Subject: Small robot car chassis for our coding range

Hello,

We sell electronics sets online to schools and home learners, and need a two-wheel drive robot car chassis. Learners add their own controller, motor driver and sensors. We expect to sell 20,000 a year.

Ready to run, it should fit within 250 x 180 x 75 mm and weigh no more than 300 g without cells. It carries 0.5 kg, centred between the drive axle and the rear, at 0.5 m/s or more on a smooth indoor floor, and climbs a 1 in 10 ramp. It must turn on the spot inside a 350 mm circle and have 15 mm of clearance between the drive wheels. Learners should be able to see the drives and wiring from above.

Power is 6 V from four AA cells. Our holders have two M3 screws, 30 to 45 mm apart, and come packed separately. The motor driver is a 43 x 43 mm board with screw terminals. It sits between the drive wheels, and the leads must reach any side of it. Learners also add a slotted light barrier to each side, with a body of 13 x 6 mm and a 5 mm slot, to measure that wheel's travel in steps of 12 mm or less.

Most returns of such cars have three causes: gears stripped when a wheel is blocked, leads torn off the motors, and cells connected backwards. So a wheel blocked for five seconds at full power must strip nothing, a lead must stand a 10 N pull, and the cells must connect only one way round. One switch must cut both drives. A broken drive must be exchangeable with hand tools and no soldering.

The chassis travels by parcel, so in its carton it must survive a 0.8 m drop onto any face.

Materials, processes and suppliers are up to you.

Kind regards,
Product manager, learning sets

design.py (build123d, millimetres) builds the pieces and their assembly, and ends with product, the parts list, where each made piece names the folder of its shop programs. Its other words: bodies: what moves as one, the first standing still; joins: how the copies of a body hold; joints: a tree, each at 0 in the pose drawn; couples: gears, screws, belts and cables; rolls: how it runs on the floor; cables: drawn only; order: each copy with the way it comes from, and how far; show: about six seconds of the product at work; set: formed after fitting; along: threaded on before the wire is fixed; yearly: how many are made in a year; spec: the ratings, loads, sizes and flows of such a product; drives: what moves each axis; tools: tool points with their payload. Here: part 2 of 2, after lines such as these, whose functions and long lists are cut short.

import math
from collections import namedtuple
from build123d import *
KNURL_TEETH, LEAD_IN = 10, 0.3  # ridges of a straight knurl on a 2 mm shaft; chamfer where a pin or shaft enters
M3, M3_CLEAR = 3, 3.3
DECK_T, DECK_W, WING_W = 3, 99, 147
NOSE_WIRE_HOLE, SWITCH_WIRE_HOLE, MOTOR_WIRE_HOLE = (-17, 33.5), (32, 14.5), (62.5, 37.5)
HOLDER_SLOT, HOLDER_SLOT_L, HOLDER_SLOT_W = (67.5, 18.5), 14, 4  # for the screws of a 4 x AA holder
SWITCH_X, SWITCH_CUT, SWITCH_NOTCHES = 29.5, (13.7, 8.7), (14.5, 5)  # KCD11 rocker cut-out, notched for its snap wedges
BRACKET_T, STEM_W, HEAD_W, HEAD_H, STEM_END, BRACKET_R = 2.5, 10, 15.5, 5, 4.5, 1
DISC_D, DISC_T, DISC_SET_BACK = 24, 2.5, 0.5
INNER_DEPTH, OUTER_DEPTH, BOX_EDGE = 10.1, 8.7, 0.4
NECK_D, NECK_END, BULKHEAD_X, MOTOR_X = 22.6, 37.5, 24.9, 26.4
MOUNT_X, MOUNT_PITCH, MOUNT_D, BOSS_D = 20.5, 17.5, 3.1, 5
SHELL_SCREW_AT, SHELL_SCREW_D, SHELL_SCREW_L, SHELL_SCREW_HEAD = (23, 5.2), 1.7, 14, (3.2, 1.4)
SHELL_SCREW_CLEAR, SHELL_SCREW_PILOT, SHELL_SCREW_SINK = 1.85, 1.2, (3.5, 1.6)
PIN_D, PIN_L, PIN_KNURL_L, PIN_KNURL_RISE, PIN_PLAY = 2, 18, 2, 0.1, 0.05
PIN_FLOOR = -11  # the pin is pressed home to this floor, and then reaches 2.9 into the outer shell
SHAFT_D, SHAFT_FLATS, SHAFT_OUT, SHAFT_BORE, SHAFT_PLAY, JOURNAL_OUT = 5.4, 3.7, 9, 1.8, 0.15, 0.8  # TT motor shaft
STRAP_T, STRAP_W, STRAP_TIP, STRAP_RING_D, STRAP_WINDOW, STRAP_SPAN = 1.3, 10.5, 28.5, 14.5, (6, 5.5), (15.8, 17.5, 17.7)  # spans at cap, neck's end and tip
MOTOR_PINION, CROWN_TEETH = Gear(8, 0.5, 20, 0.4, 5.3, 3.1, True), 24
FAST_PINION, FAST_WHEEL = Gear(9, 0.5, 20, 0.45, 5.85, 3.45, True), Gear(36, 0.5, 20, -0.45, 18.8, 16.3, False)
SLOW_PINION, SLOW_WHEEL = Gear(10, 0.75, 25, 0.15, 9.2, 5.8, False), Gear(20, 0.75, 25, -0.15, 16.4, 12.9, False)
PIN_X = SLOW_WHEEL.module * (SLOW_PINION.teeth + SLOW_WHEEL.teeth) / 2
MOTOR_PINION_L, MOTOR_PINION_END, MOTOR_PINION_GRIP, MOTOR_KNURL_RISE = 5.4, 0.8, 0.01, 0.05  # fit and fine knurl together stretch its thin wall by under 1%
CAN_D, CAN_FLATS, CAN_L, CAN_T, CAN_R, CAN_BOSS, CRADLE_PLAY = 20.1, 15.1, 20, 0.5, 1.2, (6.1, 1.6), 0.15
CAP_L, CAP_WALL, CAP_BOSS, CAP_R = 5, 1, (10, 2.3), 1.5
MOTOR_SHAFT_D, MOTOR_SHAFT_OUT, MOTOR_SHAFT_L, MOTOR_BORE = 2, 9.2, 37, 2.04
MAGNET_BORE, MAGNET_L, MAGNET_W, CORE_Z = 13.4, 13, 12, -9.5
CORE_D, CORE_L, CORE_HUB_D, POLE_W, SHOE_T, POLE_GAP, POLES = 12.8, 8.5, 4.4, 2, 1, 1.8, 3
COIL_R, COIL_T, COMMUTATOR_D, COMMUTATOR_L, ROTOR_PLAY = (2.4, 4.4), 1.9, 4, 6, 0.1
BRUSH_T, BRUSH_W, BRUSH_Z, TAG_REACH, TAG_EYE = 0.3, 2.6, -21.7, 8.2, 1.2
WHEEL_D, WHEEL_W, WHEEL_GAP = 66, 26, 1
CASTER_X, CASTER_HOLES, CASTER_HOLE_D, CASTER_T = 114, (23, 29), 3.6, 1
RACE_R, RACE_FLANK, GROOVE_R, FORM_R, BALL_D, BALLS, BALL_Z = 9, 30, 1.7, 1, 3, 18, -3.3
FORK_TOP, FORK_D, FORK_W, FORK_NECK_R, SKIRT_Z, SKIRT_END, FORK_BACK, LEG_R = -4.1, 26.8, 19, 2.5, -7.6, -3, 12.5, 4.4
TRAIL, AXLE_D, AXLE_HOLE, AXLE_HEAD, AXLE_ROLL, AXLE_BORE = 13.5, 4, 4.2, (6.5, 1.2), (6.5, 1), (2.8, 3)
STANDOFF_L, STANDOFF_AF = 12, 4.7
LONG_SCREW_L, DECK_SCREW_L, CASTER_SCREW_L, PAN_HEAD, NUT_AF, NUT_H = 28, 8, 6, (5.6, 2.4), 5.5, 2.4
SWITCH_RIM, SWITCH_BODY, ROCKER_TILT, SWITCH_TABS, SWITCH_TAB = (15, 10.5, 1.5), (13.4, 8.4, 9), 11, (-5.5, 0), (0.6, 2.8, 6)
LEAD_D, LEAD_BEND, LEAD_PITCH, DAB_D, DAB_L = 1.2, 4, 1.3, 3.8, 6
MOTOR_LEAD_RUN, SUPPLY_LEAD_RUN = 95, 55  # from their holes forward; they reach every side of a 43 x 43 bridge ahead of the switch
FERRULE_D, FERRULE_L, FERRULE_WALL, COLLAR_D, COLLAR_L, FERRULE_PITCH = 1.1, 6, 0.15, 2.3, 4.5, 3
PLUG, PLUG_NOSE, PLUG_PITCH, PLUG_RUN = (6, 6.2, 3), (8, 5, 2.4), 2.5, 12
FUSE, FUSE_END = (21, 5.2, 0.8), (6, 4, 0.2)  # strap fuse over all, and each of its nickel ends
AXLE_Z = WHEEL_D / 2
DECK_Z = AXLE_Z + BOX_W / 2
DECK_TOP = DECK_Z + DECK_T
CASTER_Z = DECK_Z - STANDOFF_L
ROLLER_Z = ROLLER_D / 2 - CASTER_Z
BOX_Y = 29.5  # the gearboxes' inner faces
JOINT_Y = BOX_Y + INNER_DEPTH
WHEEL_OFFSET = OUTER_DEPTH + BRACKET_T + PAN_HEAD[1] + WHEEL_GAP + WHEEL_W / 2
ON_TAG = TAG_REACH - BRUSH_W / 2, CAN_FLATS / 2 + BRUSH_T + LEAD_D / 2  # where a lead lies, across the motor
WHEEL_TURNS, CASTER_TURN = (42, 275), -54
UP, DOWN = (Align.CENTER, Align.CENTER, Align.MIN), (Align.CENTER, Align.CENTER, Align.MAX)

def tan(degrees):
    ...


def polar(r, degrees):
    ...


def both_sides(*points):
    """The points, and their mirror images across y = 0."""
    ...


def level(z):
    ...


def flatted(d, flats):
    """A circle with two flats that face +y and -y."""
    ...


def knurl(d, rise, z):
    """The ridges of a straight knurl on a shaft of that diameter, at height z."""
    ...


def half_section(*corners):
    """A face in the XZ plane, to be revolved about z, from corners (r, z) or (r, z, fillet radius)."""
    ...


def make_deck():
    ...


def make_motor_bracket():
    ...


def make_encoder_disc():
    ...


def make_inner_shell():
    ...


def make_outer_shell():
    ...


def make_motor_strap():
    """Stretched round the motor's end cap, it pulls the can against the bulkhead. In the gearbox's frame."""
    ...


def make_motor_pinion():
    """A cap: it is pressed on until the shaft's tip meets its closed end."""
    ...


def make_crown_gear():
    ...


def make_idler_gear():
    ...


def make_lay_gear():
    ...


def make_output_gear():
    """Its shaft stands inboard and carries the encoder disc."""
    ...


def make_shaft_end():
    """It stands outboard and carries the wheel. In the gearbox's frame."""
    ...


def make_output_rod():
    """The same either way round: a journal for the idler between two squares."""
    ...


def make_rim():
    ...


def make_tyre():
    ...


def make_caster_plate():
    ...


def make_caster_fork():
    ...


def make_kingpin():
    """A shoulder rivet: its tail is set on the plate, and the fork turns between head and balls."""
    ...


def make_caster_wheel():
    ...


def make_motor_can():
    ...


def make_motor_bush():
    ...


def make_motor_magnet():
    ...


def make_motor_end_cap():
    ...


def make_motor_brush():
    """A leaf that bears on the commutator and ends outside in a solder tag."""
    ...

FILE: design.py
def make_motor_rotor():
    """Shaft, knurled for the pinion; three-pole lamination stack, thrust sleeve and commutator."""
    with BuildPart() as rotor:  # steel, plastic and copper as one solid
        with BuildSketch(level(CORE_Z)):
            Circle(CORE_D / 2)
            Circle(CORE_D / 2 - SHOE_T, mode=Mode.SUBTRACT)
            with PolarLocations(CORE_D / 2, POLES, 180 / POLES):
                Rectangle(3 * SHOE_T, POLE_GAP, mode=Mode.SUBTRACT)
            with PolarLocations((CORE_D - SHOE_T) / 4, POLES):
                Rectangle((CORE_D - SHOE_T) / 2, POLE_W)
            Circle(CORE_HUB_D / 2)
        extrude(amount=CORE_L / 2, both=True)
        with Locations((0, 0, MOTOR_SHAFT_OUT)):
            Cylinder(MOTOR_SHAFT_D / 2, MOTOR_SHAFT_L, align=DOWN)
        chamfer(rotor.edges().group_by(Axis.Z)[-1], 0.2)
        extrude(knurl(MOTOR_SHAFT_D, MOTOR_KNURL_RISE, MOTOR_SHAFT_OUT - 1), 2.4 - MOTOR_PINION_L)
        with Locations((0, 0, -2 * CAN_T - ROTOR_PLAY)):
            Cylinder(MOTOR_SHAFT_D / 2 + CAN_T, -CORE_Z, align=DOWN)
        with Locations((0, 0, CAP_WALL - CAN_L - CAP_L + ROTOR_PLAY)):
            Cylinder(COMMUTATOR_D / 2, COMMUTATOR_L, align=UP)
    return rotor.part


def make_motor_winding():
    with BuildPart() as coil:
        with BuildSketch(Plane.YZ.offset(COIL_R[0])):
            with Locations((0, CORE_Z)):
                RectangleRounded(POLE_W + 2 * COIL_T, CORE_L + 2 * COIL_T, COIL_T)
                Rectangle(POLE_W, CORE_L, mode=Mode.SUBTRACT)
        extrude(amount=COIL_R[1] - COIL_R[0])
    return coil.part


# ---------------------------------------------------------------- Bought: fasteners, switch, lead ends

def pan_screw(d, length, head, point):
    head_d, head_h = head
    with BuildPart(mode=Mode.PRIVATE) as screw:
        revolve(half_section((0, -length), (d / 2 - point * 0.5, -length), (d / 2, point - length), (d / 2, 0), (head_d / 2, 0), (head_d / 2, head_h * 0.85, head_h * 0.55), (0, head_h)), Axis.Z)
        with BuildSketch(level(head_h)):  # cross recess
            Rectangle(d, d / 4)
            Rectangle(d / 4, d)
        extrude(amount=-head_h / 2, taper=10, mode=Mode.SUBTRACT)
    return screw.part


def make_long_screw():
    return pan_screw(M3, LONG_SCREW_L, PAN_HEAD, 0.4)


def make_deck_screw():
    return pan_screw(M3, DECK_SCREW_L, PAN_HEAD, 0.4)


def make_caster_screw():
    return pan_screw(M3, CASTER_SCREW_L, PAN_HEAD, 0.4)


def make_shell_screw():
    return pan_screw(SHELL_SCREW_D, SHELL_SCREW_L, SHELL_SCREW_HEAD, 1.3)


def hexagon(across_flats, length):
    """A chamfered hexagon with an M3 thread through it; flats face +y and -y."""
    with BuildPart(mode=Mode.PRIVATE) as prism:
        Cylinder(0.59 * across_flats, length, align=UP)
        chamfer(prism.edges().filter_by(GeomType.CIRCLE), 0.08 * across_flats)
        with BuildSketch():
            RegularPolygon(across_flats / 2, 6, major_radius=False)
        extrude(amount=length, mode=Mode.INTERSECT)
        Hole(M3 / 2)
    return prism.part


def make_nut():
    return hexagon(NUT_AF, NUT_H)


def make_standoff():
    return hexagon(STANDOFF_AF, STANDOFF_L)


def make_gear_pin():
    with BuildPart() as pin:
        Cylinder(PIN_D / 2, PIN_L, align=UP)
        chamfer(pin.edges().filter_by(GeomType.CIRCLE), 0.1)
        extrude(knurl(PIN_D, PIN_KNURL_RISE, PIN_KNURL_L), LEAD_IN - PIN_KNURL_L)
    return pin.part


def make_ball():
    with BuildPart() as ball:
        Sphere(BALL_D / 2)
    return ball.part


def make_caster_axle():
    """A semi-tubular rivet as set, its tip rolled over on the fork's leg."""
    (head_d, head_h), (roll_d, roll_h), (bore_d, bore_l), leg = AXLE_HEAD, AXLE_ROLL, AXLE_BORE, FORK_W / 2
    with BuildPart() as axle:
        revolve(half_section((0, -leg - head_h), (head_d / 2, -leg - head_h, 0.9), (head_d / 2, -leg), (AXLE_D / 2, -leg), (AXLE_D / 2, leg), (roll_d / 2, leg),
                             (roll_d / 2, leg + roll_h, 0.8), (bore_d / 2, leg + roll_h, 0.8), (bore_d / 2, leg + roll_h - bore_l), (0, leg + roll_h - bore_l - 0.6)), Axis.Z)
    return axle.part


def make_switch_housing():
    (length, width, depth), rim_t, (tab_t, tab_w, tab_l) = SWITCH_BODY, SWITCH_RIM[2], SWITCH_TAB
    with BuildPart() as housing:
        Box(*SWITCH_RIM, align=UP)
        fillet(housing.edges().filter_by(Axis.Z), 1)
        chamfer(housing.faces().sort_by(Axis.Z)[-1].edges(), 0.5)
        Box(length, width, depth, align=DOWN)
        with BuildSketch(Plane.XZ):  # snap wedges that catch under the deck
            Polygon((length / 2, 0.5 - DECK_T), (length / 2 + 1, -DECK_T - 0.4), (length / 2, 1 - depth), align=None)
            mirror(about=Plane.YZ)
        extrude(amount=width / 4, both=True)
        with Locations((0, 0, -4)):  # well for the rocker
            Box(length - 2.2, width - 1.6, depth, align=UP, mode=Mode.SUBTRACT)
        with Locations(Location((0, 0, rim_t / 2), (90, 0, 0))):
            Cylinder(0.65, width - 0.7, mode=Mode.SUBTRACT)
        with Locations(*[(x, 0, -depth) for x in SWITCH_TABS]):  # brass solder tabs, as one solid with the housing
            Box(tab_t, tab_w, tab_l, align=DOWN)
        with Locations(Location((0, 0, tab_w / 2 - depth - tab_l), (0, 90, 0))):
            Cylinder(TAG_EYE / 2, length, mode=Mode.SUBTRACT)
    return housing.part


def make_switch_rocker():
    r, width = SWITCH_BODY[0] / 2 - 1.25, SWITCH_BODY[1]
    valley = SWITCH_RIM[2] / 2 + 0.3
    with BuildPart() as rocker:
        with BuildSketch(Plane.XZ):
            Circle(r)
            Polygon((0, valley), (-r, valley + r * tan(ROCKER_TILT)), (-r, -2), (r, -2), (r, valley + r * tan(ROCKER_TILT)), align=None, mode=Mode.INTERSECT)
        extrude(amount=width / 2 - 0.95, both=True)
        Cylinder(0.6, width - 0.8, rotation=(90, 0, 0))
    return rocker.part


def make_hot_melt_dab():
    """Strain relief: it bonds a lead to the motor, so that a pull doesn't reach the tag. In the brush's frame."""
    with BuildPart() as dab:
        with Locations((STRAP_W / 2 + DAB_D / 2 + 0.2, CAN_FLATS / 2)):  # beside the strap
            Cylinder(DAB_D / 2, DAB_L)
        fillet(dab.edges().filter_by(GeomType.CIRCLE), DAB_D / 3)
        extrude(flatted(CAN_D, CAN_FLATS), DAB_L, both=True, mode=Mode.SUBTRACT)
        add(make_motor_brush(), mode=Mode.SUBTRACT)
        with Locations(ON_TAG):
            Hole(LEAD_D / 2 + 0.05)
    return dab.part


def make_ferrule():
    with BuildPart() as ferrule:
        with BuildSketch(level(COLLAR_L - 1)):
            Circle(FERRULE_D / 2)
            Circle(FERRULE_D / 2 - FERRULE_WALL, mode=Mode.SUBTRACT)
        extrude(amount=FERRULE_L + 1)
    return ferrule.part


def ferrule_collar():
    r, bore, tube = COLLAR_D / 2, LEAD_D / 2 + 0.15, FERRULE_D / 2
    with BuildPart(mode=Mode.PRIVATE) as collar:
        revolve(half_section((bore, 0), (r, 0), (r, COLLAR_L - 1), (bore, COLLAR_L), (tube, COLLAR_L), (tube, COLLAR_L - 1), (bore, COLLAR_L - 1.5)), Axis.Z)
    return collar.part


def make_red_ferrule_collar():
    return ferrule_collar()


def make_black_ferrule_collar():
    return ferrule_collar()


def make_supply_plug():
    """JST RCY with its two contacts sunk in the nose, whose cut corners let it in one way only. The leads enter at x = 0."""
    (length, _, height), (nose_l, nose_w, nose_h) = PLUG, PLUG_NOSE
    with BuildPart() as plug:
        Box(*PLUG, align=(Align.MIN, Align.CENTER, Align.CENTER))
        with BuildSketch(Plane.YZ.offset(length)) as nose:
            Rectangle(nose_w, nose_h)
            chamfer(nose.vertices().group_by(Axis.Y)[-1], nose_h / 4)
        extrude(amount=nose_l)
        for x, d, depth in ((0, LEAD_D + 0.4, height), (length + nose_l, LEAD_D - 0.2, -length)):
            with BuildSketch(Plane.YZ.offset(x)):
                with GridLocations(PLUG_PITCH, 0, 2, 1):
                    Circle(d / 2)
            extrude(amount=depth, mode=Mode.SUBTRACT)
    return plug.part


def make_resettable_fuse():
    """Strap type: a polymer chip between two nickel ends. It runs from x = 0, and its back is z = 0."""
    (length, width, thickness), (end_l, end_w, end_t) = FUSE, FUSE_END
    with BuildPart() as fuse:
        with Locations((length / 2, 0, 0)):
            Box(length, end_w, end_t, align=UP)
            Box(length - 2 * end_l, width, thickness, align=UP)
    return fuse.part


# ---------------------------------------------------------------- Assembly

SIDES = {"left": -1, "right": 1}
GEARBOXES = [Location((0, side * JOINT_Y, AXLE_Z), (-90 * side, 0, 0)) for side in SIDES.values()]
MOTORS = [box * Location(Plane(origin=(MOTOR_X, 0, 0), x_dir=(0, -1, 0), z_dir=(-1, 0, 0))) for box in GEARBOXES]
CASTER = Location((CASTER_X, 0, CASTER_Z))
FORK = CASTER * Rot(0, 0, CASTER_TURN)
ROLLER = FORK * Location((TRAIL, 0, ROLLER_Z), (90, 0, 0))
SWITCH = Location((SWITCH_X, 0, DECK_TOP))
OVER, AHEAD = Rot(180, 0, 0), (-1, 0, 0)
MOTOR_HOLES, SUPPLY_HOLES = (both_sides(hole)[::-1] for hole in (MOTOR_WIRE_HOLE, SWITCH_WIRE_HOLE))  # left, right
PLUG_AT = SUPPLY_HOLES[1][0] + PLUG_RUN, SUPPLY_HOLES[1][1] - PLUG_PITCH / 2, DECK_TOP + PLUG[2] / 2
DRIVER_PLUG_AT = SUPPLY_HOLES[0][0] - SUPPLY_LEAD_RUN, 0, PLUG_AT[2]  # turned round, so that its plus lies at -y
FUSE_AT = SWITCH_X + SWITCH_TABS[1] + SWITCH_TAB[0] / 2, -SWITCH_TAB[1] / 2, DECK_TOP - SWITCH_BODY[2] - SWITCH_TAB[2] / 2  # flat on the switch's tab


def lead_end(hole, run, aside):
    """Where a lead ends on the deck, ahead of its hole."""
    return hole[0] - run, hole[1] + aside, DECK_TOP + COLLAR_D / 2


RED_ENDS, BLACK_ENDS = ([lead_end(hole, MOTOR_LEAD_RUN, way * side * FERRULE_PITCH / 2) for hole, side in zip(MOTOR_HOLES, SIDES.values())]
                        for way in (1, -1))  # left motor, right motor


def train(shaft):
    """The places of output shaft, lay gear, idler, crown and rotor, in mesh, for a turn of the shaft."""
    slow = SLOW_WHEEL.teeth / SLOW_PINION.teeth
    lay = 180 + 180 / SLOW_PINION.teeth - shaft * slow
    idler = (180 + 180 / SLOW_WHEEL.teeth - lay) * slow
    crown = 180 + 180 / FAST_PINION.teeth - idler * FAST_WHEEL.teeth / FAST_PINION.teeth
    on_pin = Pos(PIN_X, 0, 0)
    return Rot(0, 0, shaft), on_pin * Rot(0, 0, lay), Rot(0, 0, idler), on_pin * Rot(0, 0, crown), Rot(0, 0, -crown * CROWN_TEETH / MOTOR_PINION.teeth)


if __name__ == "__main__":
    trains = [train(-turn) for turn in WHEEL_TURNS]
    shafts, lays, idlers, crowns = ([box * OVER * places[k] for box, places in zip(GEARBOXES, trains)] for k in range(4))
    rotors = [motor * places[4] for motor, places in zip(MOTORS, trains)]
    wheels = [shaft * OVER * Pos(0, 0, WHEEL_OFFSET) for shaft in shafts]
    mounts = [box * Pos(x, y, 0) for box in GEARBOXES for x, y in both_sides((MOUNT_X, MOUNT_PITCH / 2))]
    posts = [CASTER * place for place in GridLocations(*CASTER_HOLES, 2, 2)]
    bracket_faces = [y + (side > 0) * BRACKET_T for side in SIDES.values() for y in (side * (BOX_Y - BRACKET_T), side * (JOINT_Y + OUTER_DEPTH))]

    bracket, disc, rim, tyre = make_motor_bracket(), make_encoder_disc(), make_rim(), make_tyre()
    inner_shell, outer_shell, strap = make_inner_shell(), make_outer_shell(), make_motor_strap()
    pinion, crown, idler, lay = make_motor_pinion(), make_crown_gear(), make_idler_gear(), make_lay_gear()
    output_gear, shaft_end, rod, pin = make_output_gear(), make_shaft_end(), make_output_rod(), make_gear_pin()
    can, bush, magnet, end_cap = make_motor_can(), make_motor_bush(), make_motor_magnet(), make_motor_end_cap()
    brush, rotor, winding = make_motor_brush(), make_motor_rotor(), make_motor_winding()
    long_screw, deck_screw, caster_screw, shell_screw = make_long_screw(), make_deck_screw(), make_caster_screw(), make_shell_screw()
    nut, standoff, ball, dab = make_nut(), make_standoff(), make_ball(), make_hot_melt_dab()
    ferrule, red_collar, black_collar = make_ferrule(), make_red_ferrule_collar(), make_black_ferrule_collar()
    supply_plug = make_supply_plug()

    assembly = Compound(children=[
        Location((0, 0, DECK_Z)) * make_deck(),  # Deck-1
        *[Location((MOUNT_X, y, AXLE_Z), (90, 0, 0)) * bracket for y in bracket_faces],  # Motor bracket
        *[box * inner_shell for box in GEARBOXES],  # Inner gearbox shell
        *[box * OVER * outer_shell for box in GEARBOXES],  # Outer gearbox shell
        *[box * Pos(x, y, SHELL_SCREW_SINK[1] - INNER_DEPTH) * OVER * shell_screw for box in GEARBOXES for x, y in both_sides(SHELL_SCREW_AT)],  # Shell screw
        *[box * Pos(PIN_X, 0, PIN_FLOOR) * pin for box in GEARBOXES],  # Gear pin
        *[place * crown for place in crowns],  # Crown gear
        *[place * idler for place in idlers],  # Idler gear
        *[place * lay for place in lays],  # Lay gear
        *[shaft * output_gear for shaft in shafts],  # Output gear
        *[shaft * OVER * shaft_end for shaft in shafts],  # Shaft end
        *[shaft * Pos(0, 0, -OUTER_DEPTH - JOURNAL_OUT) * rod for shaft in shafts],  # Output rod
        *[motor * can for motor in MOTORS],  # Motor can
        *[motor * bush for motor in MOTORS],  # Motor bush
        *[motor * Rot(0, 0, turn) * magnet for motor in MOTORS for turn in (0, 180)],  # Motor magnet
        *[motor * end_cap for motor in MOTORS],  # Motor end cap
        *[motor * Location((0, 0, BRUSH_Z), (0, turn, 0)) * brush for motor in MOTORS for turn in (0, 180)],  # Motor brush
        *[place * rotor for place in rotors],  # Motor rotor
        *[place * Rot(0, 0, 360 * k / POLES) * winding for place in rotors for k in range(POLES)],  # Motor winding
        *[place * Pos(0, 0, MOTOR_SHAFT_OUT + MOTOR_PINION_END - MOTOR_PINION_L) * pinion for place in rotors],  # Motor pinion
        *[box * strap for box in GEARBOXES],  # Motor strap
        *[mount * Pos(0, 0, OUTER_DEPTH + BRACKET_T) * long_screw for mount in mounts],  # Long screw
        *[mount * Pos(0, 0, -INNER_DEPTH - BRACKET_T - NUT_H) * nut for mount in mounts],  # Nut
        *[shaft * OVER * Pos(0, 0, DISC_SET_BACK - INNER_DEPTH - SHAFT_OUT) * disc for shaft in shafts],  # Encoder disc
        *[wheel * rim for wheel in wheels],  # Rim
        *[wheel * tyre for wheel in wheels],  # Tyre
        *[post * standoff for post in posts],  # Standoff
        *[post * Pos(0, 0, STANDOFF_L + DECK_T) * deck_screw for post in posts],  # Deck screw
        *[post * Pos(0, 0, -CASTER_T) * OVER * caster_screw for post in posts],  # Caster screw
        CASTER * make_caster_plate(),  # Caster plate-1
        CASTER * make_kingpin(),  # Kingpin-1
        *[CASTER * Pos(*polar(RACE_R, 360 * k / BALLS), BALL_Z) * ball for k in range(BALLS)],  # Ball
        FORK * make_caster_fork(),  # Caster fork-1
        ROLLER * make_caster_axle(),  # Caster axle-1
        ROLLER * make_caster_wheel(),  # Caster wheel-1
        SWITCH * make_switch_housing(),  # Switch housing-1
        SWITCH * Location((0, 0, SWITCH_RIM[2] / 2), (0, -ROCKER_TILT, 0)) * make_switch_rocker(),  # Switch rocker-1
        *[motor * Location((0, 0, BRUSH_Z), (0, turn, 0)) * dab for motor in MOTORS for turn in (0, 180)],  # Hot-melt dab
        *[Location(end, (0, -90, 0)) * ferrule for end in RED_ENDS + BLACK_ENDS],  # Ferrule
        *[Location(end, (0, -90, 0)) * red_collar for end in RED_ENDS],  # Red ferrule collar
        *[Location(end, (0, -90, 0)) * black_collar for end in BLACK_ENDS],  # Black ferrule collar
        *[place * supply_plug for place in (Location(PLUG_AT), Location(DRIVER_PLUG_AT, (0, 0, 180)))],  # Supply plug
        Location(Plane(origin=FUSE_AT, x_dir=(0, 1, 0), z_dir=(1, 0, 0))) * make_resettable_fuse(),  # Resettable fuse-1
    ])


def copies(name, *numbers):
    return [f"{name}-{n}" for n in numbers]


def point(place, *local):
    return list((place * Pos(*local)).position)


def drive_bodies(name, n):
    return {f"{name} wheel": [f"{piece}-{n}" for piece in ("Output gear", "Output rod", "Shaft end", "Encoder disc", "Rim", "Tyre")],
            f"{name} lay gear": [f"Lay gear-{n}"], f"{name} idler": [f"Idler gear-{n}"], f"{name} crown": [f"Crown gear-{n}"],
            f"{name} rotor": [f"Motor rotor-{n}", f"Motor pinion-{n}", *copies("Motor winding", 3 * n - 2, 3 * n - 1, 3 * n)]}


def drive_joints(name, side):
    y = side * JOINT_Y
    axes = {"wheel": ([0, y, AXLE_Z], [0, -1, 0]), "lay gear": ([PIN_X, y, AXLE_Z], [0, -1, 0]), "idler": ([0, y, AXLE_Z], [0, -1, 0]),
            "crown": ([PIN_X, y, AXLE_Z], [0, -1, 0]), "rotor": ([MOTOR_X, y, AXLE_Z], [side, 0, 0])}
    return [{"name": f"{name} {body}", "type": "hinge", "on": "frame", "moves": f"{name} {body}", "at": at, "axis": axis} for body, (at, axis) in axes.items()]


def drive_couples(name, n):
    slow, fast = -SLOW_WHEEL.teeth / SLOW_PINION.teeth, -FAST_WHEEL.teeth / FAST_PINION.teeth
    meshes = [("lay gear", "wheel", slow, "Lay gear", "Output gear"), ("idler", "lay gear", slow, "Idler gear", "Lay gear"),
              ("crown", "idler", fast, "Crown gear", "Idler gear"), ("rotor", "crown", CROWN_TEETH / MOTOR_PINION.teeth, "Motor pinion", "Crown gear")]
    return [{"follows": f"{name} {follows}", "drive": f"{name} {drive}", "ratio": ratio, "between": [f"{a}-{n}", f"{b}-{n}"]} for follows, drive, ratio, a, b in meshes]


def drive_joins(n):
    pairs = [("Gear pin", "Inner gearbox shell", "press"), ("Motor pinion", "Motor rotor", "press"),  # on knurls
             ("Output rod", "Shaft end", "press"), ("Output rod", "Output gear", "press"),  # a light fit: the square drives, the shells keep the halves on
             ("Motor strap", "Inner gearbox shell", "snap"), ("Motor strap", "Outer gearbox shell", "snap"),  # stretched and hooked on
             ("Encoder disc", "Output gear", "press"), ("Rim", "Shaft end", "press"),  # pushed on and pulled off by hand; the flats drive
             ("Tyre", "Rim", "snap")]  # pulled over the flange; its stretch of 3% carries the torque
    return [*([f"{a}-{n}", f"{b}-{n}", how] for a, b, how in pairs), *([dab, f"Motor can-{n}", "glue"] for dab in copies("Hot-melt dab", 2 * n - 1, 2 * n))]


def put(names, way=None, travel=20):
    return {"put": names, "from": way, "travel": travel} if way else {"put": names}


def gearmotor_steps(name, side, n):
    out, inward, rear = [0, side, 0], [0, -side, 0], [1, 0, 0]
    motor = [*(f"Motor {piece}-{n}" for piece in ("can", "bush", "end cap", "rotor")), *copies("Motor magnet", 2 * n - 1, 2 * n),
             *copies("Motor brush", 2 * n - 1, 2 * n), *copies("Motor winding", 3 * n - 2, 3 * n - 1, 3 * n)]
    return [{"group": f"{name} motor", "steps": [put(motor), put([f"Motor pinion-{n}"], [-1, 0, 0], 10)]},
            {"group": f"{name} gearmotor", "steps": [
                put([f"Inner gearbox shell-{n}"]),
                *(put([f"{piece}-{n}"], out, 25) for piece in ("Gear pin", "Output gear", "Output rod", "Lay gear", "Idler gear", "Crown gear", "Shaft end", "Outer gearbox shell")),
                put(copies("Shell screw", 2 * n - 1, 2 * n), inward), put([f"@{name} motor"], rear, 25), put([f"Motor strap-{n}"], rear, 30), put([f"Encoder disc-{n}"], inward, 10),
                {"put": copies("Hot-melt dab", 2 * n - 1, 2 * n), "in_place": "poured"}]},  # once the leads are soldered on
            {"group": f"{name} road wheel", "steps": [put([f"Rim-{n}"]), put([f"Tyre-{n}"], out, 30)]}]


def mounting_steps(name, side, n):
    return [put([f"Motor bracket-{2 * n - 1}"], [0, 0, 1], 32), put([f"@{name} gearmotor"], [0, 0, -1], 30), put([f"Motor bracket-{2 * n}"], [0, side, 0], 10),
            put(copies("Long screw", 2 * n - 1, 2 * n), [0, side, 0], 35), put(copies("Nut", 2 * n - 1, 2 * n), [0, -side, 0], 8)]


def lead(finish, *points):
    return {"d": LEAD_D, "finish": finish, "through": [["frame", list(at), list(way)] for at, way in points]}


def into_ferrule(end):
    return [(end, AHEAD), ((end[0] - COLLAR_L, *end[1:]), AHEAD)]


def onto_deck(hole, aside, end):
    """The last stretch of a lead: up through its hole, that far aside, over, and forward along the deck to its ferrule."""
    x, y, z = hole[0] + LEAD_D / 2, hole[1] + aside, DECK_Z + DECK_T / 2
    return [((x, y, z), (0, 0, 1)), ((x - LEAD_BEND, y, z + LEAD_BEND), AHEAD), ((x - 5 * LEAD_BEND, y, end[2]), AHEAD), ((end[0] + 4 * LEAD_BEND, y, end[2]), AHEAD), *into_ferrule(end)]


def motor_leads(side, n):
    x, y, rear, hole = MOTOR_X - BRUSH_Z, side * (JOINT_Y + ON_TAG[1]), (1, 0, 0), MOTOR_HOLES[n - 1]
    upper, lower = ([((x, y, z), rear), ((x + DAB_L + 1, y, z), rear)] for z in (AXLE_Z + ON_TAG[0], AXLE_Z - ON_TAG[0]))
    red, black = onto_deck(hole, side * LEAD_PITCH / 2, RED_ENDS[n - 1]), onto_deck(hole, -side * LEAD_PITCH / 2, BLACK_ENDS[n - 1])
    under_x, under_y = red[0][0][0], (y + hole[1]) / 2
    return [lead("red plastic", *upper, ((under_x, under_y, AXLE_Z + ON_TAG[0] + 1), (0, -side, 0.3)), *red),
            lead("black plastic", *lower, ((under_x, under_y, AXLE_Z), (0, -side, 1)), *black)]


def supply_leads():
    """Plus from the holder's plug down to the fuse, plus from the switch up to the driver's plug, and minus from plug to plug."""
    out_hole, (x, y) = SUPPLY_HOLES
    tab_z, tab_y, mid = DECK_TOP - SWITCH_BODY[2] - SWITCH_TAB[2] + SWITCH_TAB[1] / 2, SWITCH_TAB[1] / 2, DECK_Z + DECK_T / 2
    out_x = SWITCH_X + SWITCH_TABS[0]
    on_fuse = FUSE_AT[0] + FUSE_END[2] + LEAD_D / 2, FUSE_AT[1] + FUSE[0] - FUSE_END[0] / 2, FUSE_AT[2]
    plus, minus = ((PLUG_AT[0], PLUG_AT[1] + way * PLUG_PITCH / 2, PLUG_AT[2]) for way in (1, -1))
    plus_out, minus_out = ((DRIVER_PLUG_AT[0], DRIVER_PLUG_AT[1] - way * PLUG_PITCH / 2, DRIVER_PLUG_AT[2]) for way in (1, -1))
    return [lead("red plastic", (plus, AHEAD), ((x + LEAD_BEND, y, mid + LEAD_BEND), AHEAD), ((x, y, mid), (0, 0, -1)), (on_fuse, (0, 0, -1))),
            lead("red plastic", ((out_x, -tab_y, tab_z), (0, -1, 0)), *onto_deck(out_hole, PLUG_PITCH / 2, plus_out)[:3], (plus_out, AHEAD)),
            lead("black plastic", (minus, AHEAD), ((out_hole[0] - 5 * LEAD_BEND, *minus[1:]), AHEAD), (minus_out, AHEAD))]


def made(folder, material, finish, **more):
    return {"folder": folder, "material": material, "finish": finish, **more}


def motor_part(material, finish, grams):
    return {"bought": "small brushed DC motor 130, 3 to 6 V, 9600 rpm, 1.5 A at stall, shaft finely knurled", "material": material, "finish": finish, "grams": grams}


DRIVES = [(name, side, n) for n, (name, side) in enumerate(SIDES.items(), 1)]
YELLOW, WHITE = "#d8cc24 plastic", "#efeee6 plastic"
LEAD_ENDS = [[f"Ferrule-{n + 2 * k}", f"{colour} ferrule collar-{n}"] for k, colour in enumerate(("Red", "Black")) for n in (1, 2)]
FERRULE = {"bought": "insulated wire-end ferrule 0.25 mm2 x 6, DIN 46228-4"}
ROCKER_SWITCH = {"bought": "rectangular rocker switch 15 x 10.5, 1-pole, 3 A", "material": "pa66", "finish": "black plastic"}

product = {
    "name": "Two-wheel drive robot car chassis",
    "yearly": 20000,
    "pieces": {
        "Deck": made("deck", "acrylic", "clear"),
        "Motor bracket": made("motor_bracket", "acrylic", "black plastic"),
        "Encoder disc": made("encoder_disc", "ABS", "black plastic"),
        "Inner gearbox shell": made("inner_shell", "ABS", YELLOW),
        "Outer gearbox shell": made("outer_shell", "ABS", YELLOW),
        "Motor strap": made("motor_strap", "TPU", "clear"),
        "Motor pinion": made("motor_pinion", "acetal (POM)", WHITE),
        "Crown gear": made("crown_gear", "acetal (POM)", WHITE),
        "Idler gear": made("idler_gear", "acetal (POM)", WHITE),
        "Lay gear": made("lay_gear", "acetal (POM)", WHITE),
        "Output gear": made("output_gear", "acetal (POM)", WHITE),
        "Shaft end": made("shaft_end", "acetal (POM)", WHITE),
        "Output rod": made("output_rod", "steel C45", "steel"),
        "Rim": made("rim", "ABS", YELLOW),
        "Tyre": made("tyre", "TPE", "black rubber"),
        "Caster plate": made("caster_plate", "steel DC01", "zinc steel"),
        "Caster fork": made("caster_fork", "steel DC01", "zinc steel"),
        "Kingpin": made("kingpin", "cold-heading steel C10C", "zinc steel", set=True),
        "Caster wheel": made("caster_wheel", "PP", "#e4e3d6 plastic"),
        "Caster axle": {"bought": "semi-tubular rivet 4 x 22, oval head, steel, grips 19", "material": "zinc steel", "finish": "zinc steel", "grams": 2.1, "set": True},
        "Ball": {"bought": "BALL 3"},
        "Gear pin": {"bought": "ground steel pin 2 x 18, one end knurled", "material": "steel", "finish": "steel", "grams": 0.44},
        "Shell screw": {"bought": "TAPPING 1.7x14"},
        "Long screw": {"bought": "ISO7045 M3x28", "finish": "zinc steel"},
        "Deck screw": {"bought": "ISO7045 M3x8", "finish": "zinc steel"},
        "Caster screw": {"bought": "ISO7045 M3x6", "finish": "zinc steel"},
        "Nut": {"bought": "ISO4032 M3", "finish": "zinc steel"},  # fitted dry: thread lock would craze the acrylic
        "Standoff": {"bought": "hexagon standoff M3 x 12, female-female, 4.7 across flats, brass", "material": "brass", "finish": "brass", "grams": 1.3,
                     "threads": [{"male": False, "d": M3, "pitch": 0.5, "from": [0, 0, 0], "to": [0, 0, STANDOFF_L]}]},
        "Motor can": motor_part("steel", "zinc steel", 5.2),
        "Motor bush": motor_part("bronze", "bronze", 0.25),
        "Motor magnet": motor_part("ferrite", "dark grey", 2.5),
        "Motor end cap": motor_part("nylon", WHITE, 0.7),
        "Motor brush": motor_part("copper", "copper", 0.1),
        "Motor rotor": motor_part("steel", "steel", 5.4),
        "Motor winding": motor_part("copper", "copper", 0.5),
        "Switch housing": {**ROCKER_SWITCH, "grams": 1.4},
        "Switch rocker": {**ROCKER_SWITCH, "grams": 0.5},
        "Hot-melt dab": {"bought": "hot-melt adhesive, EVA resin", "material": "EVA resin", "finish": "clear", "grams": 0.06},
        "Ferrule": {**FERRULE, "material": "copper", "finish": "steel", "grams": 0.03},
        "Red ferrule collar": {**FERRULE, "material": "pp", "finish": "red plastic", "grams": 0.01},
        "Black ferrule collar": {**FERRULE, "material": "pp", "finish": "black plastic", "grams": 0.01},
        "Supply plug": {"bought": "battery plug JST RCY, 2-pole, keyed, 3 A, with its crimp contacts", "material": "pa66", "finish": "black plastic", "grams": 0.25},
        "Resettable fuse": {"bought": "resettable strap fuse, holds 1.2 A, opens at 2.7 A, 15 V", "material": "nickel", "finish": "steel", "grams": 0.3},
    },
    "bodies": {
        "frame": ["Deck-1"],
        **drive_bodies("left", 1),
        **drive_bodies("right", 2),
        "caster fork": ["Caster fork-1", "Caster axle-1"],
        "caster wheel": ["Caster wheel-1"],
        "rocker": ["Switch rocker-1"],
    },
    "joins": [*drive_joins(1), *drive_joins(2), ["Kingpin-1", "Caster plate-1", "stake"], ["Caster axle-1", "Caster fork-1", "stake"], ["Switch housing-1", "Deck-1", "snap"],
              ["Resettable fuse-1", "Switch housing-1", "glue"],  # soldered to the switch's brass tab
              *([*pair, "crimp"] for pair in LEAD_ENDS)],
    "joints": [
        *(joint for name, side, _ in DRIVES for joint in drive_joints(name, side)),
        {"name": "caster swivel", "type": "hinge", "on": "frame", "moves": "caster fork", "at": point(CASTER, 0, 0, FORK_TOP), "axis": [0, 0, 1]},
        {"name": "caster wheel", "type": "hinge", "on": "caster fork", "moves": "caster wheel", "at": point(ROLLER, 0, 0, 0), "axis": [*polar(1, CASTER_TURN - 90), 0]},
        {"name": "switch", "type": "hinge", "on": "frame", "moves": "rocker", "at": point(SWITCH, 0, 0, SWITCH_RIM[2] / 2), "axis": [0, 1, 0], "range": [0, 2 * ROCKER_TILT]},
    ],
    "couples": [*drive_couples("left", 1), *drive_couples("right", 2)],
    # At 6 V a wheel runs free at 200 rpm and stalls at 0.078 N m; a third of that is taken as lasting.
    "drives": [{"joint": f"{name} wheel", "by": [f"Motor can-{n}", f"Motor rotor-{n}"], "rated": 0.026, "peak": 0.078, "speed": 1200, "brake": False} for name, _, n in DRIVES],
    "rolls": {"along": [-1, 0, 0], "wheels": [["left wheel", "Tyre-1"], ["right wheel", "Tyre-2"], ["caster wheel", "Caster wheel-1"]]},
    "tools": [{"on": "Deck-1", "at": [HOLDER_SLOT[0] / 2, 0, DECK_TOP], "payload_kg": 0.5}],
    # Supply: one rail, 6 V from four AA cells, 0.6 A running loaded on the level and 3 A with both motors stalled; the 24 AWG leads bear that.
    # The kit's cell holder is packed apart, not fitted; cells, dual H bridge and light barriers are the buyer's, so the circuit is open here.
    #   cell holder, 6 V 3 A:   its lead goes on Supply plug-1, whose plus runs through Resettable fuse-1 to the rocker switch, 3 A, which cuts both drives
    #   bridge's supply:        red from the switch and black from Supply plug-1 to Supply plug-2, for the matching half wired to the bridge
    #   left motor,  6 V 1.5 A: red and black lead to Ferrule-1 and -3, for the screw terminals of the bridge's channel A
    #   right motor, 6 V 1.5 A: red and black lead to Ferrule-2 and -4, for channel B
    "cables": [*(cable for _, side, n in DRIVES for cable in motor_leads(side, n)), *supply_leads()],
    "order": [
        *(step for drive in DRIVES for step in gearmotor_steps(*drive)),
        {"group": "caster", "steps": [
            put(["Caster plate-1"]), *(put([f"Ball-{k + 1}"], [0, 0, -1], 10) for k in range(BALLS)), put(["Caster fork-1"], [0, 0, -1], 10), put(["Kingpin-1"], [0, 0, -1], 25),
            put(copies("Standoff", 1, 2, 3, 4), [0, 0, 1], 10), put(copies("Caster screw", 1, 2, 3, 4), [0, 0, -1], 25),
            put(["Caster wheel-1"], [0, 0, -1], 25), put(["Caster axle-1"], [*polar(1, CASTER_TURN + 90), 0], 25)]},
        put(["Deck-1"]),
        *(step for drive in DRIVES for step in mounting_steps(*drive)),
        put(["@caster"], [0, 0, -1], 10), put(copies("Deck screw", 1, 2, 3, 4), [0, 0, 1], 10),
        put(["Switch housing-1", "Switch rocker-1"], [0, 0, 1], 20),
        put(["Resettable fuse-1"], [1, 0, 0], 10),
        # crimped on the leads beforehand, and threaded up through the deck
        *(put(pair, [0, 0, 1], 10) for pair in LEAD_ENDS),
        put(copies("Supply plug", 1, 2), [0, 0, 1], 10),
        *(put([f"@{name} road wheel"], [0, side, 0], 15) for name, side, _ in DRIVES),
    ],
    "show": [
        {"move": {"switch": 2 * ROCKER_TILT}, "seconds": 0.5},
        {"move": {"roll": 40, "caster swivel": -CASTER_TURN}, "seconds": 1},
        {"move": {"roll": 240}, "seconds": 2},
        {"move": {"roll": 180, "caster swivel": 180 - CASTER_TURN}, "seconds": 1},
        {"move": {"roll": 0}, "seconds": 1.5},
    ],
    "spec": {"grams": 250, "size": [None, 2 * (JOINT_Y + WHEEL_OFFSET) + WHEEL_W, WHEEL_D], "volts": 6},
}
